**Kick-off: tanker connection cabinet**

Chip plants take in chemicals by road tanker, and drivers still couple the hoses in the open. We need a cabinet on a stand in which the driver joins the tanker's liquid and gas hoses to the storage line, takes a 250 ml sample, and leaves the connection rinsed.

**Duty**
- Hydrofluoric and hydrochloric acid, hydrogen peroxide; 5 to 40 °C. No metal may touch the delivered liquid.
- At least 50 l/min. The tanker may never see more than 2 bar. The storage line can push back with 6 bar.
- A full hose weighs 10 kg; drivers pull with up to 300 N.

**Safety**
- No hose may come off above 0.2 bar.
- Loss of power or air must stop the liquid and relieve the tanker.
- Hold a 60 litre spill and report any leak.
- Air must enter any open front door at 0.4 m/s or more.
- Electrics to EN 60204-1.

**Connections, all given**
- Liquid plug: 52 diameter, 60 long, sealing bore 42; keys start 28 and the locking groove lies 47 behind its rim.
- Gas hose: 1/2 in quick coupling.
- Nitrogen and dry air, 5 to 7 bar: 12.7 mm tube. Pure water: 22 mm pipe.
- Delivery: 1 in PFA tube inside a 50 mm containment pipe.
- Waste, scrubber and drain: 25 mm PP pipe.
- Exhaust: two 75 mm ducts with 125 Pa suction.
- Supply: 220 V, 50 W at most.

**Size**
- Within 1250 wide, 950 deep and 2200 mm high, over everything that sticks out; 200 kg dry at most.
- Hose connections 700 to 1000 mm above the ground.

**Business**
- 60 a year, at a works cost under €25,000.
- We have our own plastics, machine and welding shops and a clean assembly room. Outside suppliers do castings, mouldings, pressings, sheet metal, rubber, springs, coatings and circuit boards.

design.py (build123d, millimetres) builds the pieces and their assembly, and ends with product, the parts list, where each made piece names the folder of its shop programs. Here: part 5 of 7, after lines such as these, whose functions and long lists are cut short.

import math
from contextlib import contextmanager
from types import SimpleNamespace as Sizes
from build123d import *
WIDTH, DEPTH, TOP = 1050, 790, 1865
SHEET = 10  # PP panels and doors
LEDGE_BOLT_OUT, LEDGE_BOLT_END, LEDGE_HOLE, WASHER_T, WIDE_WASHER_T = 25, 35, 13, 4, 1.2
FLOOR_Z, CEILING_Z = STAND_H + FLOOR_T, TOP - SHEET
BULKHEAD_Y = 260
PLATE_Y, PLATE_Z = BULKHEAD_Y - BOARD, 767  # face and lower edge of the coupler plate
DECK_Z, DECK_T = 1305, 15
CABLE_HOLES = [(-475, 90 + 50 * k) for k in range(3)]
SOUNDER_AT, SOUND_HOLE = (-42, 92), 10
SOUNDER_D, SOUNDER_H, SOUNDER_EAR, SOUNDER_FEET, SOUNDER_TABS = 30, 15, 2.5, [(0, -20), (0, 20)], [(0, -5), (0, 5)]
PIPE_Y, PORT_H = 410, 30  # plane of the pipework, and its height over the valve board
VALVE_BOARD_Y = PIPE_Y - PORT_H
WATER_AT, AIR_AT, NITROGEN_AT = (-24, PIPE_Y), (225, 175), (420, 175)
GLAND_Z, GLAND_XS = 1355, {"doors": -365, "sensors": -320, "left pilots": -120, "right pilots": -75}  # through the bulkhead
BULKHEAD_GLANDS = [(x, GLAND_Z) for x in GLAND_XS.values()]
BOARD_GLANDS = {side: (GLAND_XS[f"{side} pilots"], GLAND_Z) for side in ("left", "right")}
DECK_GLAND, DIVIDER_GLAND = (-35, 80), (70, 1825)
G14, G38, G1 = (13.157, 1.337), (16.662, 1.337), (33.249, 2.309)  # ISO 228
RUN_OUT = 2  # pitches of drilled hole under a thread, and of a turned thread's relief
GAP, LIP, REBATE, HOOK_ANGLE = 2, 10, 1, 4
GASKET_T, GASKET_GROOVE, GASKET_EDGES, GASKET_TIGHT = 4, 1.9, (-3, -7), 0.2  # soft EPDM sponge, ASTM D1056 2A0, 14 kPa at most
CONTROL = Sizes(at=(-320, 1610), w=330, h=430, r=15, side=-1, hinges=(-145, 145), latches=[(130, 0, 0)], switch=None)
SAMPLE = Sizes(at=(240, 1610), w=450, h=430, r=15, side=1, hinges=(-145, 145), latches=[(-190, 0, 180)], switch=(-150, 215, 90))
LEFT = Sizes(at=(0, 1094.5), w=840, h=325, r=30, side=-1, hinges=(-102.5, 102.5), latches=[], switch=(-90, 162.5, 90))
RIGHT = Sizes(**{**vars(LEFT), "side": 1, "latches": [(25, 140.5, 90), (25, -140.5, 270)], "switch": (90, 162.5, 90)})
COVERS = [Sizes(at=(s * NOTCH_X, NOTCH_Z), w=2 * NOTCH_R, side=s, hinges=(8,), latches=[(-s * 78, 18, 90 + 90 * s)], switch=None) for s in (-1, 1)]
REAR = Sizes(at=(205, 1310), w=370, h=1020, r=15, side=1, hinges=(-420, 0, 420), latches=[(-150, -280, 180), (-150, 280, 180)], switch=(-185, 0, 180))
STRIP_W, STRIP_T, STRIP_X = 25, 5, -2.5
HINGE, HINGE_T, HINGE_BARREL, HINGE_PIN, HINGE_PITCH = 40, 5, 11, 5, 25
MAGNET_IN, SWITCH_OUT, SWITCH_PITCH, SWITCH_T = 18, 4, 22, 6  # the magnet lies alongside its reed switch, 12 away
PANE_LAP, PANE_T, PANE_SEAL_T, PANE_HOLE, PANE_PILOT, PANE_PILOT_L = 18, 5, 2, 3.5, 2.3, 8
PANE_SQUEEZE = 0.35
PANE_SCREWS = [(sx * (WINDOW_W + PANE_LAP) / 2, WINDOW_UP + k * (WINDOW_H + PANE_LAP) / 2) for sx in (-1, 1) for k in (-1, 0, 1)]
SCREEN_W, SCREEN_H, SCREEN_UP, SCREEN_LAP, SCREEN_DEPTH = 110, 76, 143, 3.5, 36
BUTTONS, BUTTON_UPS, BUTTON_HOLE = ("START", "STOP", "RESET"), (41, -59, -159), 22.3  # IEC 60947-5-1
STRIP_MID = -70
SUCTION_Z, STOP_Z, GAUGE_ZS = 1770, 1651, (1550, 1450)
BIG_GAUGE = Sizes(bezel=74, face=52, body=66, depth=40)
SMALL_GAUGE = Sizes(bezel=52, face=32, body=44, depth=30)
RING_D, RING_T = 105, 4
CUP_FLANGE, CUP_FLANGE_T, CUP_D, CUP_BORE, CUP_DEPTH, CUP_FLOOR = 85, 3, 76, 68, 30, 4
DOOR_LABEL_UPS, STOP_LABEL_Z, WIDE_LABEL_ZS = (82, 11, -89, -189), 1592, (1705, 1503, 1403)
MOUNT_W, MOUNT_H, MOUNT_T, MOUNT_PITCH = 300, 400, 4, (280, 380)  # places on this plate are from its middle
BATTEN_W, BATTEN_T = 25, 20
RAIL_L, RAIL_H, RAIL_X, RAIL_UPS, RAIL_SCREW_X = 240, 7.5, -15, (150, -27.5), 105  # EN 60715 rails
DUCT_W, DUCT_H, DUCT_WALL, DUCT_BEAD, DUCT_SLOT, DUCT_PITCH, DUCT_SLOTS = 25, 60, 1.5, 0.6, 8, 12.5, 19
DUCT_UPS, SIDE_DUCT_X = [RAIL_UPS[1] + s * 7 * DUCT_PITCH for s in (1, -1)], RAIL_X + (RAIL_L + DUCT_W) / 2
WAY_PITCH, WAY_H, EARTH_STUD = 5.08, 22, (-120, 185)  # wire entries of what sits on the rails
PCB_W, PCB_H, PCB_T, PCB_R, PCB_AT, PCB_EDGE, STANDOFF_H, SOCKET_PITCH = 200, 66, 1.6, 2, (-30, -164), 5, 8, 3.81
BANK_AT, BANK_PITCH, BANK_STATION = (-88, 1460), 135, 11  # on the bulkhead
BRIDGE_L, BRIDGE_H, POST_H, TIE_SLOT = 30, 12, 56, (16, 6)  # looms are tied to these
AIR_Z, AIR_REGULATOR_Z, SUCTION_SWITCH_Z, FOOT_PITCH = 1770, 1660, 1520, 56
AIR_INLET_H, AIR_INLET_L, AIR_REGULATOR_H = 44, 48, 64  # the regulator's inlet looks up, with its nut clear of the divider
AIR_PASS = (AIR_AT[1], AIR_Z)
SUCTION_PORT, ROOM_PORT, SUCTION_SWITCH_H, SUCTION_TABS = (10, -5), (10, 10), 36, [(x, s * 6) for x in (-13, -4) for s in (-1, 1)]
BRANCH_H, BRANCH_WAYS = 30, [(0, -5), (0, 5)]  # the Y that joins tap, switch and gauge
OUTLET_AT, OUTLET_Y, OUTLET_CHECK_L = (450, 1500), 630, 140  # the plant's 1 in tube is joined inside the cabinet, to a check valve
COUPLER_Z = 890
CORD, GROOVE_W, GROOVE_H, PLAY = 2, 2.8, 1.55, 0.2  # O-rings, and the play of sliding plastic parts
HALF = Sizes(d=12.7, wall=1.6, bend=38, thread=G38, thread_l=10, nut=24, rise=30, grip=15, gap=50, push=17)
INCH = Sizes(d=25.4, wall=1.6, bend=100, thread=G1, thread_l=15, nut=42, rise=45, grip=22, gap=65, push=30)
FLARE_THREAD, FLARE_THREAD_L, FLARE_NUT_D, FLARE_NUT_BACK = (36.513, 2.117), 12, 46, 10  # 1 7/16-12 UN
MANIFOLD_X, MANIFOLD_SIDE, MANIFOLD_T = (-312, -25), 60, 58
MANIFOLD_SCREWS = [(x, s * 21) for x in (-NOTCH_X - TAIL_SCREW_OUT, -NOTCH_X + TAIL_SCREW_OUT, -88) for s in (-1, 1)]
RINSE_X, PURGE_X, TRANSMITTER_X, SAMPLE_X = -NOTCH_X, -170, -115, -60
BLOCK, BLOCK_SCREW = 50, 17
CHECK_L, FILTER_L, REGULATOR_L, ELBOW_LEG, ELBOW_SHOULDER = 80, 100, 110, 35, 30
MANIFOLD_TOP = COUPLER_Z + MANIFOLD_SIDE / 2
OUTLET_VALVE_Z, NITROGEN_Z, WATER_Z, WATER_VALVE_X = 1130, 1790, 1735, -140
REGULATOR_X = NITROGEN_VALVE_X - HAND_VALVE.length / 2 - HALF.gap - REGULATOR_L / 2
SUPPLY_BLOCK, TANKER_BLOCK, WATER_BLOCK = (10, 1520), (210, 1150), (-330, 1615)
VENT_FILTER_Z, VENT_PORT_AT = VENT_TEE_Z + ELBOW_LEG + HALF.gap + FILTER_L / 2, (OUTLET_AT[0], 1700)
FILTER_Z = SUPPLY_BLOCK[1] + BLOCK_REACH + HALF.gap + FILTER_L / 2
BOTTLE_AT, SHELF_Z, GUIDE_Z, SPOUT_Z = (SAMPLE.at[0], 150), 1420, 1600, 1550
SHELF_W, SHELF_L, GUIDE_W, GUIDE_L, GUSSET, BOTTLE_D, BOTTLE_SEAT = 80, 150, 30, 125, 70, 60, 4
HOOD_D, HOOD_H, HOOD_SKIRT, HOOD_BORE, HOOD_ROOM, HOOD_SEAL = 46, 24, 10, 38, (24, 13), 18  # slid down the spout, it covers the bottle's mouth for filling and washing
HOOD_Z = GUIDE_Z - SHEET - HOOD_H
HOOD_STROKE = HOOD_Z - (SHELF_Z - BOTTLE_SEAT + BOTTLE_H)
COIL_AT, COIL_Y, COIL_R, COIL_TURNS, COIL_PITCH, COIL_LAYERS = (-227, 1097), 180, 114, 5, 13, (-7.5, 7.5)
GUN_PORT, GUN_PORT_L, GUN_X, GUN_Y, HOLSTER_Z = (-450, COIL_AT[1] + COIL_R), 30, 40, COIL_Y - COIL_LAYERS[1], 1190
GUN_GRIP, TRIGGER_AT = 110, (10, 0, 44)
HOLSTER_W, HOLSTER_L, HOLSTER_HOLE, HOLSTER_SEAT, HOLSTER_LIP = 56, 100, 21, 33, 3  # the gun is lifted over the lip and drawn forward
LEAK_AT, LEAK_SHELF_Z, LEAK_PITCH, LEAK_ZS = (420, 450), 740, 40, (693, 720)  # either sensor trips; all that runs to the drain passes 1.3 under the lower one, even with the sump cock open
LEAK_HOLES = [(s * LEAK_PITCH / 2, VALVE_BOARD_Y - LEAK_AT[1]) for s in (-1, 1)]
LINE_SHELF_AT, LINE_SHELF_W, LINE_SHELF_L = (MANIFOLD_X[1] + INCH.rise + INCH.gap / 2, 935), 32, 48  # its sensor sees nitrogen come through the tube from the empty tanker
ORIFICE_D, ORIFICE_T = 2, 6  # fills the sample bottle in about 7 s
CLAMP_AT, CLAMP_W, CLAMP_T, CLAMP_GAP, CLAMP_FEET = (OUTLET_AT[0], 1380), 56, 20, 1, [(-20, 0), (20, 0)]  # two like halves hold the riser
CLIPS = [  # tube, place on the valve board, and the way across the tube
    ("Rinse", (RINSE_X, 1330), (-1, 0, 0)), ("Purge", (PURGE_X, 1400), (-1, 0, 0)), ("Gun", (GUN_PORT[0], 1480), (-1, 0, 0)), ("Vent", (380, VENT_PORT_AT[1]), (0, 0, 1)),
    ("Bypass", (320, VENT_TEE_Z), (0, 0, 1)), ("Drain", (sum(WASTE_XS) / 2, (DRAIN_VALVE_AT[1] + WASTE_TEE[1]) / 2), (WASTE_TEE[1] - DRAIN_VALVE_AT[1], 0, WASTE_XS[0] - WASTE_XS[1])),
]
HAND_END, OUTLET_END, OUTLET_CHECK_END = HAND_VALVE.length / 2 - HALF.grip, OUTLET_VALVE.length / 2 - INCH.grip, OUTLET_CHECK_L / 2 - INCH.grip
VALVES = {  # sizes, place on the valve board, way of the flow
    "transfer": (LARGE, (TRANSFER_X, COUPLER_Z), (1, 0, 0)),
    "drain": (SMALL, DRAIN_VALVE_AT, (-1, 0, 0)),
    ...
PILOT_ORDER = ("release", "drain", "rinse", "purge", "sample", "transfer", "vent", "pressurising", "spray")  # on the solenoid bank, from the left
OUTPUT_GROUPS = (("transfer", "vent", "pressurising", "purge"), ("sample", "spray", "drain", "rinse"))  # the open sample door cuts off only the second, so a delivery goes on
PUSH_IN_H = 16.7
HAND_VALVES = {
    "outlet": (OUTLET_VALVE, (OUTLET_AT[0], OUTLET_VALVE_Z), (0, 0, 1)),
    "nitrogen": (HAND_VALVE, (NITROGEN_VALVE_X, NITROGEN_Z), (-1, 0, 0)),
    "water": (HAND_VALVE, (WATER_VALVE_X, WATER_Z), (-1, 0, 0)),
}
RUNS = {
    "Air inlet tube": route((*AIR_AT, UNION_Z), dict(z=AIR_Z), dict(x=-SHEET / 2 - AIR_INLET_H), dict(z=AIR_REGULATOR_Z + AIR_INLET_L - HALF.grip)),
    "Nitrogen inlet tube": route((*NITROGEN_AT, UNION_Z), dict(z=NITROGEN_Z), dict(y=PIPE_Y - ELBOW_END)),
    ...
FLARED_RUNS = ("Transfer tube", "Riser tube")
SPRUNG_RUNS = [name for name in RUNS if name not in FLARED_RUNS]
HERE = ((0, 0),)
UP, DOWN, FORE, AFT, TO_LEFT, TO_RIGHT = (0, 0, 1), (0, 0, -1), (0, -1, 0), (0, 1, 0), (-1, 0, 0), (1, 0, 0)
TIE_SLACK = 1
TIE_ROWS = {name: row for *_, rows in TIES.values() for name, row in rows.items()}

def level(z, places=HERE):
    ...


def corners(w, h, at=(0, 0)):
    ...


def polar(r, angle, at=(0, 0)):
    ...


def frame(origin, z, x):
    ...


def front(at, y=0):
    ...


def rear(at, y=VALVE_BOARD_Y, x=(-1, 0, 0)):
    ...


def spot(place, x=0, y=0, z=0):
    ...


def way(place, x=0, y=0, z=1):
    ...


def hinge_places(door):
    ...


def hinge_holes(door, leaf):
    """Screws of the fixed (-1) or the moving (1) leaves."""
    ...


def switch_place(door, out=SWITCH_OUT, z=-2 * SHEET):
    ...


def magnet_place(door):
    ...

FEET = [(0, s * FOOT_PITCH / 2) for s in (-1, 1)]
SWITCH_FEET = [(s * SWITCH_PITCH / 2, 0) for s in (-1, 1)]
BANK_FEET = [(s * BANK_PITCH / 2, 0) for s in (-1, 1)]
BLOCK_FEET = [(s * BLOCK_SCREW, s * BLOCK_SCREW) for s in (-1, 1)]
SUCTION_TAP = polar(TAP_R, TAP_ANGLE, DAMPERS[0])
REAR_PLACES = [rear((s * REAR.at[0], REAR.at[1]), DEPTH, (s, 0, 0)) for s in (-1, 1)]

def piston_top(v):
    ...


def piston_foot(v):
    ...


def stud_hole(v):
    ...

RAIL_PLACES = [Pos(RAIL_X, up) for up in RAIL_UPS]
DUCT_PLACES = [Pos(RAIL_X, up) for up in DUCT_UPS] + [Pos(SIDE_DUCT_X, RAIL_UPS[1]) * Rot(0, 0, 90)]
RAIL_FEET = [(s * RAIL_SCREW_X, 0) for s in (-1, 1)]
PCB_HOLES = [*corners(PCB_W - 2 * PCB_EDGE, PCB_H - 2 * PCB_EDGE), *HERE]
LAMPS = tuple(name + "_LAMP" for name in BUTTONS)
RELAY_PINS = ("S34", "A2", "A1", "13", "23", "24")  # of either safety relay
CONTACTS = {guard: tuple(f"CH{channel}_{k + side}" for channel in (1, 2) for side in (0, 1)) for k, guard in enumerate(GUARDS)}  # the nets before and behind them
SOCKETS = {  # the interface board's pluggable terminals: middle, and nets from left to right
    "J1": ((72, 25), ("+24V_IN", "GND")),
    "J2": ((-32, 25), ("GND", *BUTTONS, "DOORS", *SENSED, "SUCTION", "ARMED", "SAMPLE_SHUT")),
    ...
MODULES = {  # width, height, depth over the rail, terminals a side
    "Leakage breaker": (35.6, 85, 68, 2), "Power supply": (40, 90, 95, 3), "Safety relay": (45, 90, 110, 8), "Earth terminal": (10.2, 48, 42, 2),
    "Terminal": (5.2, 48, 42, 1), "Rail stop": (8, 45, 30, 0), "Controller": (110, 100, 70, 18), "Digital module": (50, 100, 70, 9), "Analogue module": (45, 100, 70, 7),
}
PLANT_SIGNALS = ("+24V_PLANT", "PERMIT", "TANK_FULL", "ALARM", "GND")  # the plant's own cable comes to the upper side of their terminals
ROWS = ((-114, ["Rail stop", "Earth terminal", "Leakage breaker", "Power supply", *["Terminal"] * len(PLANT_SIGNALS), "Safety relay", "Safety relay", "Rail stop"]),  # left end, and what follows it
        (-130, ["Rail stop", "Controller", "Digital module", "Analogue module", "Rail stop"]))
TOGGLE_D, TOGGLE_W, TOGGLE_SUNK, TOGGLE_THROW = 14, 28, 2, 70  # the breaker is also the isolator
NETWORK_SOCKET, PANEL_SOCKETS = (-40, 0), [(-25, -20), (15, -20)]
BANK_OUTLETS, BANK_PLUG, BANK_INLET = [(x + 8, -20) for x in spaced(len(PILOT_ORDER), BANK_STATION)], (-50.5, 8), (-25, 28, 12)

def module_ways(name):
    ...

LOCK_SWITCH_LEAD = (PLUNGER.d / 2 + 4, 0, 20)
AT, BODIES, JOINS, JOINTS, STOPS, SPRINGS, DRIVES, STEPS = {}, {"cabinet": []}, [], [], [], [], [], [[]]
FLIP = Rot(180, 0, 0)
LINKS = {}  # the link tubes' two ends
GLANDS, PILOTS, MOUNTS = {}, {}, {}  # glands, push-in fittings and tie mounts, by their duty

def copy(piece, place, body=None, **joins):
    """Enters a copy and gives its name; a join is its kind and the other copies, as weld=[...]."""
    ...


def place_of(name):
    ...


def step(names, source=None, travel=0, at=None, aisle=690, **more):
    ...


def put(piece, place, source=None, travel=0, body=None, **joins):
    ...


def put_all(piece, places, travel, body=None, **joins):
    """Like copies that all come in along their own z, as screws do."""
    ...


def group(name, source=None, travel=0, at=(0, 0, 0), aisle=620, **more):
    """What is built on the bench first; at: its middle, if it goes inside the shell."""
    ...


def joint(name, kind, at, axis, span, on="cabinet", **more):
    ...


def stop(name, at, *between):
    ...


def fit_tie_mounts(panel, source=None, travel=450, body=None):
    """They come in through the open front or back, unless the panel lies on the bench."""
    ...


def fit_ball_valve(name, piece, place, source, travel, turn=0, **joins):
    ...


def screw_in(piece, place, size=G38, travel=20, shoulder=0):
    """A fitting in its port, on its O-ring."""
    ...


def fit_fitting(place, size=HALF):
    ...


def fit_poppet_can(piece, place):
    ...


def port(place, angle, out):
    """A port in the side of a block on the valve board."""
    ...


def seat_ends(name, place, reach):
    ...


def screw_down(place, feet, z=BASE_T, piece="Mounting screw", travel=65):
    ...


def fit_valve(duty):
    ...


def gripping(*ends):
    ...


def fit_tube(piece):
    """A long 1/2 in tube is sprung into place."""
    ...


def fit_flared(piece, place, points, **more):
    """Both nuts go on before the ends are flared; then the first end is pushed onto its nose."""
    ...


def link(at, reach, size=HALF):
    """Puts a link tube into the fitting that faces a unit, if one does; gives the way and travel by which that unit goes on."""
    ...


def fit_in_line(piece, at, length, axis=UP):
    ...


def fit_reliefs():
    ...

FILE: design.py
def fit_outlet():
    """The delivery line is built up joint by joint, from the transfer valve onward."""
    _, at, flow = HAND_VALVES["outlet"]
    transfer, riser = FLARED_RUNS
    fit_flared(transfer, Pos(*RUNS[transfer][0]), RUNS[transfer])
    fit_ball_valve("outlet cock", "Outlet valve", rear(at, PIPE_Y, flow), flow, INCH.push)
    screw_down(rear(at, x=flow), FEET)
    clamp = Pos(CLAMP_AT[0], PIPE_Y, CLAMP_AT[1])
    put("Riser clamp", clamp * FLIP, AFT, 65)
    fit_flared(riser, Pos(*RUNS[riser][0]), RUNS[riser], path=[[0, 0, INCH.push], [0, 100, 0], [-140, 0, 0], [0, 330, 0]])  # it passes beside the vent valve
    put("Riser clamp", clamp, AFT, 65)
    screw_down(rear(CLAMP_AT), CLAMP_FEET, 2 * PORT_H, "Manifold screw", 75)
    step([copy("Outlet check valve", rear(OUTLET_AT, OUTLET_Y))], AFT, 30, aisle=680)  # it passes before the containment socket
    put("Flare nut", rear(OUTLET_AT, OUTLET_Y + OUTLET_CHECK_END), AFT, 30)  # for the plant's tube


def fit_pipework():
    place = front((0, COUPLER_Z), VALVE_BOARD_Y)
    with group("manifold", AFT, 100, spot(place, (sum(MANIFOLD_X) + INCH.rise) / 2)):
        put("Manifold", place)
        put("Sample orifice", Pos(SAMPLE_X, PIPE_Y, MANIFOLD_TOP - HALF.thread_l - ORIFICE_T), UP, 30)  # clamped under its fitting
        fit_fitting(Pos(SAMPLE_X, PIPE_Y, MANIFOLD_TOP))
        screw_in("Pressure transmitter", Pos(TRANSMITTER_X, PIPE_Y, MANIFOLD_TOP), G14, 50)
        for x in (RINSE_X, PURGE_X):
            fit_poppet_can("Check valve", Pos(x, PIPE_Y, MANIFOLD_TOP))
        fit_fitting(frame((MANIFOLD_X[1], PIPE_Y, COUPLER_Z), TO_RIGHT, UP), INCH)
    screw_down(place * FLIP, MANIFOLD_SCREWS, MANIFOLD_T, "Wide washer")
    screw_down(place * FLIP, MANIFOLD_SCREWS, MANIFOLD_T + WIDE_WASHER_T, "Manifold screw", 75)
    fit_poppet_can("Line relief valve", frame((MANIFOLD_X[0], PIPE_Y, COUPLER_Z), TO_LEFT, UP))
    for name, at, others, back in (("supply", SUPPLY_BLOCK, {180: "Relief valve"}, "Gauge fitting"),
                                   ("tanker", TANKER_BLOCK, {0: "Check valve", 180: "Tanker relief valve"}, "Pressure transmitter"), ("water", WATER_BLOCK, {}, "Gauge plug")):
        with group(name + " block", AFT, 100, spot(rear(at))):
            put("Cross block", rear(at))
            screw_in(back, rear(at) * Pos(0, 0, BLOCK), G14)
            for angle in range(0, 360, 90):
                if angle in others:
                    (fit_poppet_can if name == "tanker" else screw_in)(others[angle], port(rear(at), angle, BLOCK / 2))
                else:
                    fit_fitting(port(rear(at), angle, BLOCK / 2))
        screw_down(rear(at), BLOCK_FEET, BLOCK, "Block screw")
    for duty in ("nitrogen", "water"):
        _, at, flow = HAND_VALVES[duty]
        place = rear(at, PIPE_Y, flow)
        seat_ends(fit_ball_valve(duty + " cock", "Hand valve", place, *link(at, HAND_END)), place * Rot(0, 90, 0), HAND_END)
        screw_down(rear(at, x=flow), FEET)
    at, reach = (REGULATOR_X, NITROGEN_Z), REGULATOR_L / 2 - HALF.grip
    seat_ends(put("Nitrogen regulator", rear(at, PIPE_Y), *link(at, reach)), rear(at, PIPE_Y) * Rot(0, 90, 0), reach)
    screw_down(rear(at), FEET)
    fit_in_line("Nitrogen filter", (SUPPLY_BLOCK[0], FILTER_Z), FILTER_L)
    for duty in VALVES:
        fit_valve(duty)
    fit_in_line("Vent filter", (TANKER_BLOCK[0], VENT_FILTER_Z), FILTER_L)
    fit_reliefs()
    JOINS.extend([tube, fitting, "crimp"] for tube, ends in LINKS.items() for fitting in gripping(*ends))
    for tube, at, across in CLIPS:
        put("Tube clip", rear(at, x=across), AFT, 100, clamp=f"{tube} tube-1")
        screw_down(rear(at), HERE)
    fit_outlet()
    sensors = [(LEAK_AT[0] - x, LEAK_AT[1], z, LEAK_SHELF_Z) for (x, _), z in zip(LEAK_HOLES, LEAK_ZS)] + [(LINE_SHELF_AT[0], PIPE_Y, COUPLER_Z + INCH.d / 2 + PLAY, LINE_SHELF_AT[1])]
    for x, y, face, shelf_z in sensors:
        put("Capacitive sensor", Pos(x, y, face), UP, shelf_z - face + 5)
        put("Sensor nut", Pos(x, y, shelf_z) * FLIP, UP, 70)
    for piece in SPRUNG_RUNS[2:]:
        fit_tube(piece)
    nut, place = screw_in("Hose fitting", front(GUN_PORT, PLATE_Y)), Pos(GUN_X, GUN_Y, HOLSTER_Z)
    gun = step([copy("Spray gun", place, rests="Holster-1"), copy("Spray gun trigger", place, "trigger")], path=[[0, 0, HOLSTER_LIP + 1], [0, -70, 0], [0, 0, -60], [0, -200, 0]])
    joint("trigger", "hinge", spot(place, *TRIGGER_AT), FORE, 4, holds_by=gun)
    step([copy("Rinse hose", front(COIL_AT, COIL_Y), crimp=[nut, gun[0]])], in_place="wound")


def fit_sampler():
    name, place = "bottle hood", Pos(*BOTTLE_AT, HOOD_Z)
    with group("hood with seal", DOWN, 50, spot(place)):
        hood = put("Bottle hood", place, body=name)
        seal = put("Hood seal", place * Pos(0, 0, HOOD_SEAL), UP, 15, name)
    bottle, = step([copy("Sample bottle", Pos(*BOTTLE_AT, SHELF_Z - BOTTLE_SEAT), rests="Bottle shelf-1")], path=[[0, 0, BOTTLE_SEAT + 2], [0, -250, 0]])
    joint(name, "slide", spot(place, z=HOOD_SEAL), DOWN, HOOD_STROKE, holds_by=[seal, "Sample tube-1"])
    stop(name, 0, hood, "Spout guide-1")
    stop(name, HOOD_STROKE, hood, bottle)


def fit_gauge(kind, z, y):
    place = front((STRIP_MID, z), y)
    case = copy(f"{kind} gauge case", place)
    dial = copy(f"{kind} gauge dial", place, press=case)
    step([case, dial, copy(f"{kind} gauge pointer", place * Rot(0, 0, 225), press=dial), copy(f"{kind} gauge lens", place, press=case)], FORE, 70)
    put(f"{kind} gauge nut", front((STRIP_MID, z), SHEET), AFT, 50)


MOUNT_FACE, BANK_PLACE = front(CONTROL.at, BULKHEAD_Y - BATTEN_T - MOUNT_T), front(BANK_AT, BULKHEAD_Y)


def fit_module(piece, place, rail):
    unit = [copy(piece, place, snap=rail)]
    if piece == "Leakage breaker":
        pivot = place * Pos(0, 0, MODULES[piece][2] - TOGGLE_SUNK)
        unit.append(copy("Breaker toggle", pivot * Rot(-TOGGLE_THROW / 2, 0, 0), "breaker"))
        joint("breaker", "hinge", spot(pivot), TO_RIGHT, TOGGLE_THROW, holds_by=unit)
    step(unit, FORE, 130)


def fit_controls():
    place = MOUNT_FACE * Pos(0, 0, -MOUNT_T)
    with group("control plate", FORE, 270):
        put("Mounting plate", place)
        put("Earth washer", MOUNT_FACE * Pos(*EARTH_STUD), FORE, 20)
        put("Earth screw", MOUNT_FACE * Pos(*EARTH_STUD, 0.5), FORE, 20)
        for seat, (x, row) in zip(RAIL_PLACES, ROWS):
            rail = put("DIN rail", MOUNT_FACE * seat, FORE, 20)
            screw_down(MOUNT_FACE * seat, RAIL_FEET, 1, "Rail screw")
            for piece in row:
                fit_module(piece, MOUNT_FACE * Pos(x + MODULES[piece][0] / 2, seat.position.Y, RAIL_H), rail)
                x += MODULES[piece][0]
        for seat in DUCT_PLACES:
            put("Wiring duct", MOUNT_FACE * seat, FORE, 130)
            put_all("Rail screw", [MOUNT_FACE * seat * Pos(x, y, DUCT_WALL) for x, y in RAIL_FEET], 130)
        feet = [MOUNT_FACE * Pos(*PCB_AT) * Pos(x, y) for x, y in PCB_HOLES]
        put_all("Standoff", feet, 130)
        put("Interface board", MOUNT_FACE * Pos(*PCB_AT, STANDOFF_H), FORE, 130)
        put_all("Board screw", [p * Pos(0, 0, STANDOFF_H + PCB_T) for p in feet], 130)
    screw_down(place, corners(*MOUNT_PITCH), MOUNT_T, "Wide washer")
    screw_down(place, corners(*MOUNT_PITCH), MOUNT_T + WIDE_WASHER_T)
    put("Solenoid bank", BANK_PLACE, FORE, 40)
    screw_down(BANK_PLACE, BANK_FEET)
    put("Divider seal", frame(((GROOVE_W - SHEET) / 2, *AIR_PASS), TO_LEFT, DOWN), TO_LEFT, 25)
    for piece, z, source, joins in (("Air regulator", AIR_REGULATOR_Z, DOWN, {"crimp": "Air inlet tube-1"}), ("Suction switch", SUCTION_SWITCH_Z, TO_LEFT, {})):
        place = frame((-SHEET / 2, AIR_AT[1], z), TO_LEFT, DOWN)
        step([copy(piece, place, **joins)], path=[list(Vector(source) * 20), [-60, 0, 0], [0, -100, 0], [-200, 0, 0], [0, -250, 0]])
        screw_down(place, FEET, travel=80)
    step([copy("Suction branch", place * Pos(*SUCTION_PORT, SUCTION_SWITCH_H))], path=[[-50, 0, 0], [0, -100, 0], [-200, 0, 0], [0, -250, 0]])
    vent, *entries = [Pos(x, y, CEILING_Z) * FLIP for x, y in CABLE_HOLES]
    GLANDS.update(zip(("plant", "mains"), put_all("Cable gland", entries, 15)))
    put("Breather", vent, DOWN, 15)
    place = Pos(*SOUNDER_AT, CEILING_Z) * FLIP
    put("Sounder", place, DOWN, 15)
    put_all("Sounder screw", [place * Pos(*at, SOUNDER_EAR) for at in SOUNDER_FEET], 25)
    GLANDS["divider"] = put("Lead gland", frame((-SHEET / 2, *DIVIDER_GLAND), TO_LEFT, AFT), TO_LEFT, 15)
    GLANDS["deck"] = put("Twin gland", Pos(*DECK_GLAND, DECK_Z), UP, 15)
    for duty, at in zip(GLAND_XS, BULKHEAD_GLANDS):
        GLANDS[duty] = put({"doors": "Twin gland", "sensors": "Sensor gland"}.get(duty, "Loom gland"), front(at, BULKHEAD_Y), FORE, 15)
    for side, at in BOARD_GLANDS.items():
        GLANDS[side] = put("Loom gland", rear(at), AFT, 100)
    PILOTS["suction"] = put("Pilot fitting", Pos(*SUCTION_TAP, CEILING_Z) * FLIP, DOWN, 8)
    fit_gauge("Suction", SUCTION_Z, -RING_T)
    for z in GAUGE_ZS:
        fit_gauge("Pressure", z, 0)
    put("Stop legend", front((STRIP_MID, STOP_Z), CUP_DEPTH), FORE, 50)
    place = front((STRIP_MID, STOP_Z), CUP_DEPTH - 1)
    fit_button("emergency stop", "Emergency stop body", "Emergency stop head", place, 5)
    put("Emergency stop nut", place * Pos(0, 0, -CUP_FLOOR - 1), AFT, 15)
    put("Emergency stop contacts", place, AFT, 15, press="Emergency stop body-1")  # latched on by its own lever
    put("Label plate", front((STRIP_MID, STOP_LABEL_Z)), FORE, 20, weld="Front panel-1")  # tacked on
    put_all("Wide label plate", [front((STRIP_MID, z)) for z in WIDE_LABEL_ZS], 20, weld="Front panel-1")


def fit_button(name, body, head, place, travel, on=None):
    """A bought unit whose head is pushed in against its own spring."""
    pair = step([copy(body, place, on), copy(head, place, name)], FORE, 60)
    joint(name, "slide", spot(place), AFT, travel, on or "cabinet", holds_by=pair)


@contextmanager
def hang(name, door, place, piece, kind, flipped=False, swing=180, **more):
    """Fits a door out on the bench, then hangs it on its hinges."""
    out, inward = way(place), way(place, z=-1)
    latches = [f"{name} {kind.lower()}" + f" {k + 1}" * (len(door.latches) > 1) for k in range(len(door.latches))]
    hinges = [place * p for p in hinge_places(door)]
    pairs = [[copy("Fixed hinge leaf", hinge), copy("Moving hinge leaf", hinge, name)] for hinge in hinges]
    joint(name, "hinge", spot(hinges[0], z=HINGE_BARREL / 2), way(hinges[0], 0, -1, 0), swing, holds_by=pairs[0], after={**dict.fromkeys(latches, 90), **more})
    reach, lift = polar(LIP + GAP, HOOK_ANGLE)  # a PP door is hooked in cam first, then swung flat
    hooked = dict(turn={"at": spot(place, door.side * (LIP - door.w / 2), 0, -2 * SHEET), "axis": way(place, 0, -door.side, 0), "angle": HOOK_ANGLE},
                  path=[way(place, door.side * reach, 0, lift), way(place, z=80)])
    cams = []
    with group(name + " leaf", **(hooked if kind == "Latch" else dict(source=out, travel=80))):
        leaf = put(piece, place * Pos(0, 0, -SHEET) * Rot(0, 180, 0) if flipped else place, body=name)
        if door.switch:
            put("Door magnet", place * magnet_place(door), inward, 10, name)
            put_all("Pane screw", [place * magnet_place(door) * Pos(*at, SWITCH_T) for at in SWITCH_FEET], 20, name)
        for latch, (x, y, cam) in zip(latches, door.latches):
            seat = place * Pos(x, y) * Rot(0, 0, cam)
            pair = step([copy(f"{kind} housing", seat, name), copy(f"{kind} knob", seat * Rot(0, 0, 90 * (door is SAMPLE)), latch)], out, 40)
            put(f"{kind} nut", seat * Pos(0, 0, -SHEET) * Rot(0, 0, 30), inward, 20, name)
            cams.append(copy(f"{kind} cam", seat, latch))
            joint(latch, "hinge", spot(seat), way(place, z=door.side), 90, name, holds_by=pair)
        if kind == "Latch":
            step(cams, inward, 15)
        yield leaf
    for cam in cams if kind == "Catch" else []:
        step([cam], inward, 15)
    for pair in pairs:
        step(pair, out, 30)
    for side, body in ((-1, None), (1, name)):
        put_all("Hinge screw", [place * Pos(x, y, HINGE_T) for x, y in hinge_holes(door, side)], 30, body)


def hang_plain(*door, **more):
    with hang(*door, **more):
        pass


def fit_doors():
    frames = [("Control", front(CONTROL.at), 1), ("Sample", front(SAMPLE.at), 1), ("Chamber", front(LEFT.at), 1), *[("Rear", p, k + 1) for k, p in enumerate(REAR_PLACES)]]
    for kind, place, k in frames:
        put(f"{kind} gasket", place * Pos(0, 0, -SHEET - REBATE - GASKET_GROOVE), way(place), 30, press=f"{kind} stop frame-{k}")
    for door, place in [(door, front(door.at)) for door in (SAMPLE, LEFT, RIGHT)] + [(REAR, place) for place in REAR_PLACES]:
        put_all("Door switch", [place * switch_place(door)], 20)
        put_all("Switch screw", [place * switch_place(door) * Pos(*at, SWITCH_T) for at in SWITCH_FEET], 20)

    name, place = "control door", front(CONTROL.at)
    with hang(name, CONTROL, place, "Control door", "Latch") as leaf:
        panel = copy("Touch panel", place * Pos(0, SCREEN_UP), name)
        step([panel, copy("Touch screen", place * Pos(0, SCREEN_UP), name, glue=panel)], FORE, 50)
        put("Touch panel clamp", place * Pos(0, SCREEN_UP, -SHEET), AFT, 35, name, press=panel)  # held by the panel's own screw clips
        for duty, up in zip(("start", "stop", "reset"), BUTTON_UPS):
            fit_button(duty + " button", "Button body", "Button cap", place * Pos(0, up), 2, name)
            put("Button nut", place * Pos(0, up, -SHEET), AFT, 40, name)
        put_all("Label plate", [place * Pos(0, up) for up in DOOR_LABEL_UPS], 20, name, weld=leaf)
        fit_tie_mounts(leaf, AFT, 50, name)

    name, place = "sample door", front(SAMPLE.at)
    with hang(name, SAMPLE, place, "Sample door", "Latch"):
        pane = place * Pos(0, 0, -SHEET - (1 - PANE_SQUEEZE) * PANE_SEAL_T)
        put("Window gasket", place * Pos(0, 0, -SHEET), AFT, 20, name)
        put("Window pane", pane, AFT, 20, name)
        put_all("Pane screw", [pane * Pos(x, y, -PANE_T) * FLIP for x, y in PANE_SCREWS], 15, name)

    for side, cover in zip(("left", "right"), COVERS):
        hang_plain(f"{side} notch cover", cover, front(cover.at), "Notch cover", "Catch", flipped=side == "left", swing=174)  # until its knob meets the panel
    hang_plain("right clear door", RIGHT, front(RIGHT.at), "Right clear door", "Catch")
    hang_plain("left clear door", LEFT, front(LEFT.at), "Left clear door", "Catch", **{"right clear door catch 1": 90, "right clear door catch 2": 90, "right clear door": 90})
    put("Meeting strip", front((STRIP_X, RIGHT.at[1])), FORE, 40, "right clear door", glue="Right clear door-1")  # solvent cement
    for side, place in zip(("left", "right"), REAR_PLACES):
        hang_plain(f"{side} rear door", REAR, place, "Rear door", "Latch")


# Wiring and air hoses

HARNESSES = []
SIGNAL, SUPPLY = "0.25 mm2", "0.5 mm2"


def plate(x, up, height):
    return spot(MOUNT_FACE, x, up, height)


def end_on(name, by, at, out=UP, row=TO_RIGHT, **more):
    """An end on a bought unit, in that unit's own coordinates."""
    place = place_of(name)
    return {"on": name, "by": by, "at": spot(place, *at), "out": way(place, *out), "row": way(place, *row), **more}


def pins_on(name, by, pins, out):
    middle = sum(map(Vector, pins.values()), Vector()) / len(pins)
    return end_on(name, by, middle, out, pins={pin: spot(place_of(name), *at) for pin, at in pins.items()})


def terminals(name, side, first, *pins):
    """Ferrules in neighbouring entries on the upper (1) or lower (-1) side of a unit on a rail."""
    piece = name.rpartition("-")[0]
    return pins_on(name, "ferrule", {pin: (x, side * MODULES[piece][1] / 2, WAY_H) for pin, x in zip(pins, module_ways(piece)[first:])}, (0, side, 0))


def socket(ref):
    return {"board": "Interface board-1", "ref": ref, "keyed": "coding pins"}


def threaded(end):
    """Made off after its cables have passed the glands."""
    return {**end, "fitted_in_place": True}


def gland(duty, inward=1):
    place = place_of(GLANDS[duty])
    return {"by": GLANDS[duty], "at": spot(place, z=10), "along": way(place, z=inward)}


def tie(row, number=1):
    return f"{row} tie {number}"


def tied(bundle, *rows):
    """The ties of whole rows, round a bundle of that diameter."""
    return {tie(row, k + 1): {"tie": mount, "at": spot(place_of(mount), 0, (POST_H if "post" in mount else BRIDGE_H) + bundle / 2), "along": TIE_ROWS[row].along}
            for row in rows for k, mount in enumerate(MOUNTS[row])}


def along(row):
    """The part of a run that lies straight from a row's first tie to its last."""
    return [word for k in range(TIE_ROWS[row].count) for word in (TIE_ROWS[row].pitch + TIE_SLACK, tie(row, k + 1))][1:]


def colour_of(net):
    return {"L": "brown", "N": "blue", "PE": "green-yellow", "GND": "white"}.get(net, "red" if net.startswith("+") else "blue")


def wire(net, start, end, size=SIGNAL, amps=0.02):
    return [net, start, end, f"{size} {colour_of(net)}", amps]


def lead(start, end, nets, pins, far_pins=(1, 2, 3, 4), screened=False):
    """A sensor's cable."""
    cores = [[net, str(pin), str(far), colour, 0.02] for net, pin, far, colour in zip(nets, pins, far_pins, ("brown", "blue", "black", "white"))]
    return {"kind": f"{len(cores)}x0.25 {'screened ' * screened}cable", "d": 4, "from": start, "to": end, "cores": cores}


def board_lead(ref, first, count, end):
    return lead(ref, end, SOCKETS[ref][1][first - 1:][:count], range(first, first + count))


def hose(start, end, d=4):
    return {"kind": "PE hose 4x2.5" if d == 4 else "PE hose 6x4", "d": d, "from": start, "to": end}


def harness(name, ends, runs, holds=None, **conductors):
    HARNESSES.append({"name": name, "after": STEPS[-1][-1]["put"][-1], "ends": ends, "holds": holds or {}, "runs": runs, **conductors})


def on_plate(end):
    return (MOUNT_FACE.inverse() * Pos(*end["at"])).position


def nearest_slot(x):
    return RAIL_X + DUCT_PITCH * round((x - RAIL_X) / DUCT_PITCH)


def through_slot(x, side, duct, height):
    """From outside the upper (1) or lower (-1) wall of a level duct through its nearest slot."""
    return [plate(nearest_slot(x), DUCT_UPS[duct] + side * out, height) for out in (DUCT_W / 2 + 3, 0)]


def from_board(ref, height=45):
    x, up = (a + b for a, b in zip(PCB_AT, SOCKETS[ref][0]))
    return [plate(nearest_slot(x), up, height), *through_slot(x, -1, 1, height)[1:]]


def to_unit(end, duct, height=RAIL_H + WAY_H):
    at = on_plate(end)
    return through_slot(at.X, 1 if at.Y > DUCT_UPS[duct] else -1, duct, height)[::-1]


def round_the_side(height):
    return [plate(SIDE_DUCT_X, up, height) for up in DUCT_UPS[::-1]]


def in_duct(duct, *via):
    return {**dressed(*via), "in": f"Wiring duct-{duct + 1}"}


def dressed(start, *via):
    return {"via": [start, 0, *via], "dressed": True}


def covered(cover, *via):
    return {"via": list(via), "cover": cover}


def before_gland(duty):
    """Where a loom is gathered."""
    return {"at": [GLAND_XS[duty], BULKHEAD_Y - 45, GLAND_Z], "along": AFT}


def wire_mains():
    entry, mains, lane = RAIL_H + WAY_H, "0.75 mm2", DUCT_UPS[0] + DUCT_W  # above the duct, apart from the 24 V wires
    ends = {"site": {"by": "open", "at": [*CABLE_HOLES[-1], TOP - 1], "out": DOWN}, "jacket": {"by": "strip", "at": plate(ROWS[0][0] - 15, lane, entry), "along": TO_RIGHT},
            "PE": terminals("Earth terminal-1", -1, 0, "PE"), "Q1": terminals("Leakage breaker-1", -1, 0, "L", "N")}
    earth_x, breaker_x = (on_plate(ends[to]).X for to in ("PE", "Q1"))
    slack = [plate(x, lane, entry + out) for x, out in ((earth_x - 14, 0), (earth_x - 14, 18), (earth_x, 18), (earth_x, 0))]  # a pull tears the earth core last
    harness("Mains", ends, [["site", 19, "gland", 105, tie("mains"), 100, "jacket"], dressed("jacket", *slack, "PE"), dressed("jacket", plate(breaker_x, lane, entry), "Q1")],
            {"gland": gland("mains"), **tied(6, "mains")},
            cables=[{"kind": "3x0.75 cable", "d": 5.7, "from": "site", "to": "jacket", "cores": [[net, net, net, colour_of(net), 0.3] for net in ("L", "N", "PE")]}],
            wires=[wire(net, f"jacket.{net}", f"{to}.{net}", mains, 0.3) for net, to in (("L", "Q1"), ("N", "Q1"), ("PE", "PE"))])
    ends = {"Q1": terminals("Leakage breaker-1", 1, 0, "L", "N"), "G1": terminals("Power supply-1", 1, 0, "N", "L")}
    harness("Supply feed", ends, [dressed("Q1", *(plate(on_plate(end).X, RAIL_UPS[0] + 70, entry) for end in ends.values()), "G1")],
            wires=[wire(net, f"Q1.{net}", f"G1.{net}", mains, 0.3) for net in ("L", "N")])
    ends = {"PE": terminals("Earth terminal-1", 1, 0, "stud", "G1"), "G1": terminals("Power supply-1", 1, 2, "1"), "stud": end_on("Earth screw-1", "ring M4", (0, 0, 0), AFT, UP)}
    loops = [[plate(on_plate(ends[end]).X, RAIL_UPS[0] + rise, on_plate(ends[end]).Z) for end in ("PE", to)] for to, rise in (("G1", 80), ("stud", 72))]
    harness("Earth", ends, [dressed("PE", *loop, to) for loop, to in zip(loops, ("G1", "stud"))], wires=[wire("PE", f"PE.{to}", f"{to}.1", mains, 0) for to in ("G1", "stud")])  # each in its own clamp, EN 60204-1


def plant_terminals(side):
    w, h, _, _ = MODULES["Terminal"]
    return pins_on("Terminal-1", "ferrule", {net: (k * w, side * h / 2, WAY_H) for k, net in enumerate(PLANT_SIGNALS)}, (0, side, 0))


def wire_plant():
    row = plant_terminals(1)
    x, lane, entry = on_plate(row).X, RAIL_UPS[0] + 68, RAIL_H + WAY_H
    ends = {"site": {"by": "open", "at": [*CABLE_HOLES[1], TOP - 1], "out": DOWN}, "jacket": {"by": "strip", "at": plate(x, lane, entry + 25), "along": AFT}, "row": row}
    harness("Plant cable", ends, [["site", 19, "gland", 105, tie("plant"), 100, "jacket"], dressed("jacket", plate(x, lane, entry), "row")], {"gland": gland("plant"), **tied(6, "plant")},
            cables=[{"kind": "5x0.5 cable", "d": 5.8, "from": "site", "to": "jacket", "cores": [[net, net, net, colour_of(net), 0.02] for net in PLANT_SIGNALS]}],
            wires=[wire(net, f"jacket.{net}", f"row.{net}", SUPPLY) for net in PLANT_SIGNALS])


def wire_plate():
    """Single wires in the ducts, each set at a height of its own."""
    ends = {"J1": socket("J1"), "supply": terminals("Power supply-1", -1, 0, "1", "2", "3"), "module": terminals("Digital module-1", 1, 0, "GND")}  # the solenoids return to the second 0 V terminal
    runs = [in_duct(1, "J1", *from_board("J1"), *round_the_side(15), *to_unit(ends["supply"], 0, 15), "supply"),
            dressed("supply", *to_unit(ends["supply"], 0)[::-1], *to_unit(ends["module"], 0), "module")]
    harness("24 V", ends, runs, wires=[wire("+24V_IN", "J1.1", "supply.1", SUPPLY, 1), wire("GND", "J1.2", "supply.2", SUPPLY, 1), wire("GND", "supply.3", "module.GND", SUPPLY, 0.15)])
    for name, ref, unit, side, first, height, size, amps in (("Safety feed", "J4", "Safety relay-1", -1, 2, 21, SUPPLY, 0.2),
                                                             ("Sample safety feed", "J12", "Safety relay-2", -1, 2, 36, SUPPLY, 0.2),
                                                             ("Inputs", "J2", "Controller-1", 1, 0, 45, SIGNAL, 0.02), ("Outputs", "J3", "Controller-1", -1, 7, None, SUPPLY, 0.4),
                                                             ("Loop supply", "J10", "Analogue module-1", -1, 0, None, SUPPLY, 0.1)):
        nets = SOCKETS[ref][1]
        pins = RELAY_PINS if "relay" in unit else nets
        end = terminals(unit, side, first, *pins)
        onward = [*round_the_side(height), *to_unit(end, 0, height)] if height else to_unit(end, 1)
        via = ref, *from_board(ref), *onward, "unit"
        harness(name, {ref: socket(ref), "unit": end}, [dressed(*via) if ref == "J10" else in_duct(1, *via)],
                wires=[wire(net, f"{ref}.{k + 1}", f"unit.{pin}", size, amps) for k, (net, pin) in enumerate(zip(nets, pins))])
    links = [("Plant signals", plant_terminals(-1), terminals("Controller-1", 1, 13, *PLANT_SIGNALS), 0.02)]
    for name, net, unit, way_in in (("Valve supply", "+24V_SAFE", "Safety relay-1", 1), ("Sample valve supply", "+24V_SAMPLE", "Safety relay-2", 8)):  # from contact 14 of each relay
        links.append((name, terminals(unit, -1, 0, net), terminals("Digital module-1", 1, way_in, net), 0.15))
    for name, upper, lower, amps in links:
        harness(name, {"upper": upper, "lower": lower}, [dressed("upper", *to_unit(upper, 0)[::-1], *to_unit(lower, 0), "lower")],
                wires=[wire(net, f"upper.{net}", f"lower.{net}", SUPPLY, amps) for net in upper["pins"]])
    ends = {"module": terminals("Digital module-1", -1, 0, *(duty.upper() for duties in OUTPUT_GROUPS for duty in duties), "GND"),
            "controller": terminals("Controller-1", -1, 17, "RELEASE"), "bank": end_on("Solenoid bank-1", "D-sub 15", (*BANK_PLUG, 40), row=AFT)}
    x, up, _ = on_plate(ends["bank"])
    runs = [dressed(unit, *to_unit(ends[unit], 1, height)[::-1], plate(SIDE_DUCT_X + 30, DUCT_UPS[1], height), plate(SIDE_DUCT_X + 30, DUCT_UPS[1], 80), plate(x, up, 80), "bank")
            for unit, height in (("module", 30), ("controller", 36))]
    nets = (*(duty.upper() for duty in PILOT_ORDER), "GND")
    harness("Solenoids", ends, runs,
            wires=[wire(net, f"{unit}.{net}", f"bank.{nets.index(net) + 1}", amps=0.15 if net == "GND" else 0.02) for unit in ("module", "controller") for net in ends[unit]["pins"]])


def channel_terminals(number):
    return terminals(f"Safety relay-{number}", 1, 4, "S11", "S12", "S21", "S22")


def wire_emergency_stop():
    """Each channel runs from the safety relay through the board's guards and the button, and back."""
    ends = {name: pins_on("Emergency stop contacts-1", "ferrule", {f"{channel}{pin}": (x, side * 19, -39) for channel, x in ((1, -5), (2, 5))}, (0, side, 0))
            for name, side, pin in (("upper", 1, 1), ("lower", -1, 2))}
    ends.update(relay=channel_terminals(1), J11=socket("J11"))
    x, lane, height = on_plate(ends["relay"]).X, RAIL_UPS[0] + 78, 9
    runs = [["upper", 42, "fork"], ["lower", 120, [STRIP_MID, 92, STOP_Z - 25], "fork"], covered("sleeve", "fork", 140, tie("stop"), 165, tie("relay"), 54, "branch"), ["branch", 30, "relay"],
            in_duct(1, "J11", *from_board("J11"), *round_the_side(height), plate(SIDE_DUCT_X, lane, height), plate(x, lane, height), "branch")]
    wires = []
    for k in (1, 2):
        (out, _), (guarded, back) = (CONTACTS[guard][2 * k - 2:2 * k] for guard in ("suction", "stop"))
        wires += [wire(net, start, end, SUPPLY, 0.05) for net, start, end in ((out, f"relay.S{k}1", f"J11.{k}"), (guarded, f"J11.{k + 2}", f"upper.{k}1"), (back, f"lower.{k}2", f"relay.S{k}2"))]
    forks = {"fork": {"at": [STRIP_MID, 85, STOP_Z + 60], "along": UP}, "branch": {"at": plate(x, lane, RAIL_H + WAY_H), "along": AFT}}
    harness("Emergency stop", ends, runs, {**forks, **tied(5, "stop", "relay")}, wires=wires)

def wire_door():
    """The loom rises along the hinge, so that the door twists it."""
    tabs = dict(zip(("13", "14", "X1", "X2"), level(-41, corners(8, 8))))
    ends = {"J5": socket("J5"), "controller": end_on("Controller-1", "RJ45", (*NETWORK_SOCKET, MODULES["Controller"][2])),
            **{name: end_on("Touch panel-1", by, (*at, -SCREEN_DEPTH), DOWN) for name, by, at in zip(("network", "panel"), ("RJ45", "pluggable 5.08 2"), PANEL_SOCKETS)},
            **{duty.lower(): pins_on(f"Button body-{k + 1}", "spade 2.8", tabs, DOWN) for k, duty in enumerate(BUTTONS)}}
    wires, feeds = [wire("+24V", "J5.1", "panel.1", amps=0.15), wire("GND", "J5.2", "panel.2", amps=0.15)], ("J5.3", "J5.4")
    for k, duty in enumerate(BUTTONS):
        commons = f"{duty.lower()}.13", f"{duty.lower()}.X2"
        wires += [wire("+24V_S", feeds[0], commons[0]), wire("GND", feeds[1], commons[1]), wire(LAMPS[k], f"J5.{k + 5}", f"{duty.lower()}.X1"), wire(duty, f"J5.{k + 8}", f"{duty.lower()}.14")]
        feeds = commons
    runs = [["J5", 120, tie("door feed")], ["controller", 255, tie("door feed")], covered("spiral", tie("door feed"), 140, tie("hinge foot"), 270, tie("hinge head")),
            [tie("hinge head"), 115, tie("screen"), 85, "network"], [tie("screen"), 125, "panel"],
            [tie("hinge head"), 75, *along("buttons")], *([tie("buttons", k + 1), 115, duty.lower()] for k, duty in enumerate(BUTTONS))]
    holds = {**tied(9, "door feed", "hinge foot", "hinge head"), **tied(5, "screen", "buttons")}
    harness("Control door", ends, runs, holds, wires=wires, cables=[{"kind": "Cat6", "d": 3.8, "from": "controller", "to": "network"}])


def switch_lead(number, side):
    return end_on(f"Door switch-{number}", "lead", (side * 15, 0, 3), (side, 0, 0), AFT)


def wire_switches():
    ends = {"relay": threaded(channel_terminals(2)), "switch": switch_lead(1, 1)}
    harness("Sample door switch", ends, [["switch", 110, "gland", 120, tie("sample door"), 150, tie("sample relay"), 70, "relay"]], {"gland": gland("divider"), **tied(4, "sample door", "sample relay")},
            cables=[lead("relay", "switch", [f"SAMPLE_{pin}" for pin in ends["relay"]["pins"]], ends["relay"]["pins"])])
    ends = {"J9": socket("J9"), "suction": pins_on("Suction switch-1", "spade 6.3", dict(zip("1234", level(SUCTION_SWITCH_H + 8, SUCTION_TABS))), UP),
            "sounder": pins_on("Sounder-1", "spade 2.8", dict(zip("12", level(SOUNDER_H + 7, SOUNDER_TABS))), UP)}
    runs = [["sounder", 100, *along("divider"), 105, tie("deck"), 138, tie("board"), 135, "J9"], ["suction", 125, tie("divider", 3)]]
    harness("Suction switch and sounder", ends, runs, tied(8, "divider", "deck", "board"), cables=[board_lead("J9", 1, 4, "suction"), board_lead("J9", 5, 2, "sounder")])
    ends = {"J8": threaded(socket("J8")), "left": switch_lead(2, -1), "right": switch_lead(3, 1)}
    runs = [["left", 85, "fork"], ["right", 140, [25, 60, 1255], "fork"], ["fork", 35, "gland", 115, tie("chamber"), 148, tie("chamber rise"), 148, "J8"]]
    harness("Clear door switches", ends, runs, {"fork": {"at": [*DECK_GLAND, DECK_Z - DECK_T - SHEET], "along": UP}, "gland": gland("deck"), **tied(8, "chamber", "chamber rise")},
            cables=[board_lead("J8", 1, 4, "left"), board_lead("J8", 5, 4, "right")])
    ends = {"J6": threaded(socket("J6")), "left": switch_lead(4, -1), "right": switch_lead(5, 1)}
    runs = [["J6", 120, "gland", 240, [GLAND_XS["doors"], VALVE_BOARD_Y, GLAND_Z + 25], *along("riser"), 105, *along("roof"), 110, *along("across"), 105, tie("rear"), 100, *along("back")],
            *([along("back")[-1], 86, side] for side in ("left", "right"))]
    holds = {"gland": gland("doors", -1), **tied(8, "riser", "roof", "across", "rear", "back")}
    harness("Rear door switches", ends, runs, holds, cables=[board_lead("J6", 1, 4, "left"), board_lead("J6", 5, 4, "right")])


def pilot(duty):
    return end_on(PILOTS[duty], "fitting", (0, 0, PUSH_IN_H))


def bank_outlet(duty):
    return end_on("Solenoid bank-1", "fitting", (*BANK_OUTLETS[PILOT_ORDER.index(duty)], 36))


def wire_sensors():
    """The lock plunger's hose runs with them."""
    sensors = ("coupler", "lock", "low", "high", "liquid")
    loops = {"line": ("UV0", "I0"), "tanker": ("UV1", "I1")}  # each loop runs from the module's 24 V through its transmitter into an input
    ends = {"J7": threaded(socket("J7")), "module": threaded(terminals("Analogue module-1", -1, 3, *loops["line"], *loops["tanker"])),
            "coupler": end_on("Magnetic sensor-1", "lead", (0, 0, 68)), "lock": end_on("Lock switch-1", "lead", LOCK_SWITCH_LEAD), "release": pilot("release"), "bank": bank_outlet("release"),
            **{name: end_on(f"Capacitive sensor-{k + 1}", "lead", (0, 0, 68)) for k, name in enumerate(sensors[2:])},
            "line": end_on("Pressure transmitter-1", "M12 4", (0, 0, 52)), "tanker": end_on("Pressure transmitter-2", "M12 4", (0, 0, 52), exit=UP)}
    x, last = GLAND_XS["sensors"], along("coupler")[-1]
    runs = [["J7", 90, "fork", 35, "gland", 40, "branch"], dressed("module", *to_unit(ends["module"], 1)[::-1], plate(72.5, -190, RAIL_H + WAY_H), plate(72.5, -255, 80), plate(0, -255, 80), "fork"),
            ["bank", 150, tie("release"), 120, "fork"], ["branch", 135, *along("coupler"), 135, "coupler"], [last, 115, "lock"], [last, 115, "release"],
            covered("ties", "branch", 148, [x, VALVE_BOARD_Y, GLAND_Z - 15], tie("entry")),
            [tie("entry"), 145, *along("trunk"), 85, *along("sump"), 150, *along("leak"), 120, "low"], [along("leak")[-1], 70, "high"],
            [tie("trunk"), 135, *along("manifold"), 90, "line"], [tie("trunk", 3), 145, *along("liquid"), 100, "liquid"], [tie("trunk", 4), 170, "tanker"]]
    holds = {"fork": before_gland("sensors"), "gland": gland("sensors", -1), "branch": {"at": [x, BULKHEAD_Y + 3 * SHEET, GLAND_Z], "along": AFT},
             **tied(4, "manifold", "liquid", "release"), **tied(11, "entry", "trunk"), **tied(8.5, "coupler"), **tied(8, "sump", "leak")}
    harness("Sensors", ends, runs, holds, cables=[*(board_lead("J7", 3 * k + 1, 3, to) for k, to in enumerate(sensors)), hose("bank", "release"),
                                                  *(lead("module", name, ("+24V_S", f"{name.upper()}_PRESSURE"), pins, (1, 3), screened=True) for name, pins in loops.items())])


def gauge_port(name, g):
    return end_on(name, "fitting", (0, 0, -g.depth - 12), DOWN)


def lay_hoses():
    from_tap, to_gauge = (end_on("Suction branch-1", "fitting", (*at, BRANCH_H)) for at in BRANCH_WAYS)
    ports = {**{duty: pilot(duty) for duty in PILOTS}, **{duty + " outlet": bank_outlet(duty) for duty in VALVES}, "suction outlet": from_tap,
             "nitrogen": end_on("Gauge fitting-1", "fitting", (0, 0, PUSH_IN_H)), "nitrogen outlet": gauge_port("Pressure gauge case-2", SMALL_GAUGE)}
    for side, duties, rows, branches in (
            ("left", PILOT_ORDER[1:5], ("sample", "rinse", "drain"),
             [[tie("left"), 115, tie("sample"), 125, "sample"], [tie("left"), 175, "purge"], [tie("left"), 120, tie("rinse"), 150, "rinse"], [tie("left"), 175, *along("drain"), 150, "drain"]]),
            ("right", (*PILOT_ORDER[5:], "nitrogen", "suction"), ("vent", "transfer", "spray", "tap", "gauge"),
             [[tie("right"), 160, tie("vent"), 100, *along("transfer"), 220, "transfer"], [tie("transfer"), 270, "vent"], [tie("transfer"), 120, "pressurising"],
              [tie("right"), 145, *along("spray"), 145, *along("tap"), 105, "suction"], [tie("spray"), 120, "spray"], [tie("right"), 160, "nitrogen"],
              ["nitrogen outlet", 95, tie("gauge"), 135, "fork"], ["suction outlet", 150, tie("gauge")]])):
        ends = {name: ports[name] for duty in duties for name in (duty + " outlet", duty)}
        tails = [[duty + " outlet", 105 + 3 * k, "fork"] for k, duty in enumerate(duties) if duty in VALVES]
        holds = {"fork": before_gland(f"{side} pilots"), "gland": gland(f"{side} pilots", -1), "board gland": gland(side), **tied(11, side), **tied(4 if side == "left" else 7, *rows)}
        harness(f"{side.title()} pilot hoses", ends, [*tails, ["fork", 35, "gland", 141, "board gland", 90, tie(side)], *branches], holds,
                cables=[hose(duty + " outlet", duty) for duty in duties])
    for name, start, end, d, length in (
            ("Pilot air", end_on("Air regulator-1", "fitting", (8, 0, AIR_REGULATOR_H)), end_on("Solenoid bank-1", "fitting", BANK_INLET, AFT), 6, 215),
            ("Air gauge hose", end_on("Air regulator-1", "fitting", (-8, 0, AIR_REGULATOR_H)), gauge_port("Pressure gauge case-1", SMALL_GAUGE), 4, 210),
            ("Suction gauge hose", to_gauge, gauge_port("Suction gauge case-1", BIG_GAUGE), 4, 355)):
        harness(name, {"a": start, "b": end}, [["a", length, "b"]], cables=[hose("a", "b", d)])


def wire_cabinet():
    wire_mains()
    wire_plant()
    wire_plate()
    wire_emergency_stop()
    wire_sensors()
    for k, seat in enumerate(DUCT_PLACES):
        step([copy("Duct cover", MOUNT_FACE * seat, snap=f"Wiring duct-{k + 1}")], path=[[0, -DEPTH / 2, 0]])
    lay_hoses()


def placed(piece, shape):
    return [place * shape for place in AT[piece]]


def thread(size, start, end, male=True):
    """A thread along z, or between two points."""
    start, end = (list(p) if isinstance(p, tuple) else [0, 0, p] for p in (start, end))
    return {"male": male, "d": size[0], "pitch": size[1], "from": start, "to": end}


def nose_thread(seat, out=UP):
    return thread(FLARE_THREAD, *(tuple(Vector(out) * at) for at in (seat, seat - FLARE_THREAD_L)))


def flow(medium, bar, inlet, outlet, duty, bore=None):
    lift = VALVES[duty][0].lift
    return {"of": medium, "bar": bar, "in": inlet, "out": outlet, "open": {f"{duty} valve": lift}, "shut": {f"{duty} valve": 0}, "bore": bore or lift}


def made(material, finish, *names, **more):
    return {name: {"folder": name.lower().replace(" ", "_"), "material": material, "finish": finish, **more} for name in names}


def bought(name, sold_as, material, finish, grams, *threads, **more):
    return {name: {"bought": sold_as, "material": material, "finish": finish, "grams": grams, **({"threads": list(threads)} if threads else {}), **more}}


def valve_pieces(kind, v):
    return {
        **made("PP", WHITE, f"{kind} base"),
        **made("PTFE", WHITE, f"{kind} body"),
        **made("PVDF", CREAM, f"{kind} barrel"),
        **made("PTFE", WHITE, f"{kind} bellows", threads=[thread(v.stud, piston_foot(v), piston_foot(v) - stud_hole(v).thread_l, False)]),
        **actuator_pieces(kind, v),
    }


def actuator_pieces(kind, v):
    skirt = piston_top(v) + v.lift + v.spigot
    return {
        **made("PVDF", CREAM, f"{kind} piston", threads=[thread(v.stud, piston_foot(v) - RUN_OUT * v.stud[1], piston_foot(v) - v.stud_l)]),
        **made("PVDF", CREAM, f"{kind} cylinder", threads=[thread(v.cap, skirt, v.head, False)]),
        **made("PVDF", CREAM, f"{kind} cap", threads=[thread(v.cap, skirt, v.head)]),
        **made("stainless steel 304", COATED, f"{kind} spring"),
    }


def latch_pieces(kind, k, sold_as, material, finish, grams):
    barrel = (k.barrel, 1)
    return {
        **bought(f"{kind} housing", sold_as, material, finish, grams[0], thread(barrel, 0, -17)),
        **bought(f"{kind} nut", sold_as, material, finish, grams[1], thread(barrel, 0, -4, False)),
        **bought(f"{kind} knob", sold_as, material, finish, grams[2]),
        **bought(f"{kind} cam", sold_as, material, finish, grams[3]),
    }


def gauge_pieces(kind, g, sold_as, dial, grams):
    return {
        **bought(f"{kind} gauge case", sold_as, "PA6", BLACK, grams, thread((g.body, 1.5), 0, -g.depth)),
        **bought(f"{kind} gauge dial", sold_as, "aluminium", dial, 3),
        **bought(f"{kind} gauge pointer", sold_as, "aluminium", "black paint", 0.2),
        **bought(f"{kind} gauge lens", sold_as, "PC", "clear", 3),
        **bought(f"{kind} gauge nut", sold_as, "PA6", BLACK, 7, thread((g.body, 1.5), 0, -6, False)),
    }


WHITE, PALE, GREY, CREAM, BEIGE, BLACK = "white plastic", "#f1f1f1 plastic", "light grey plastic", "#e6e4d0 plastic", "#c9c793 plastic", "black plastic"
STEEL, MILKY, TINTED, COATED = "stainless steel", "#dfe6ea plastic", "#9a96dc clear", "#2f5545 paint"
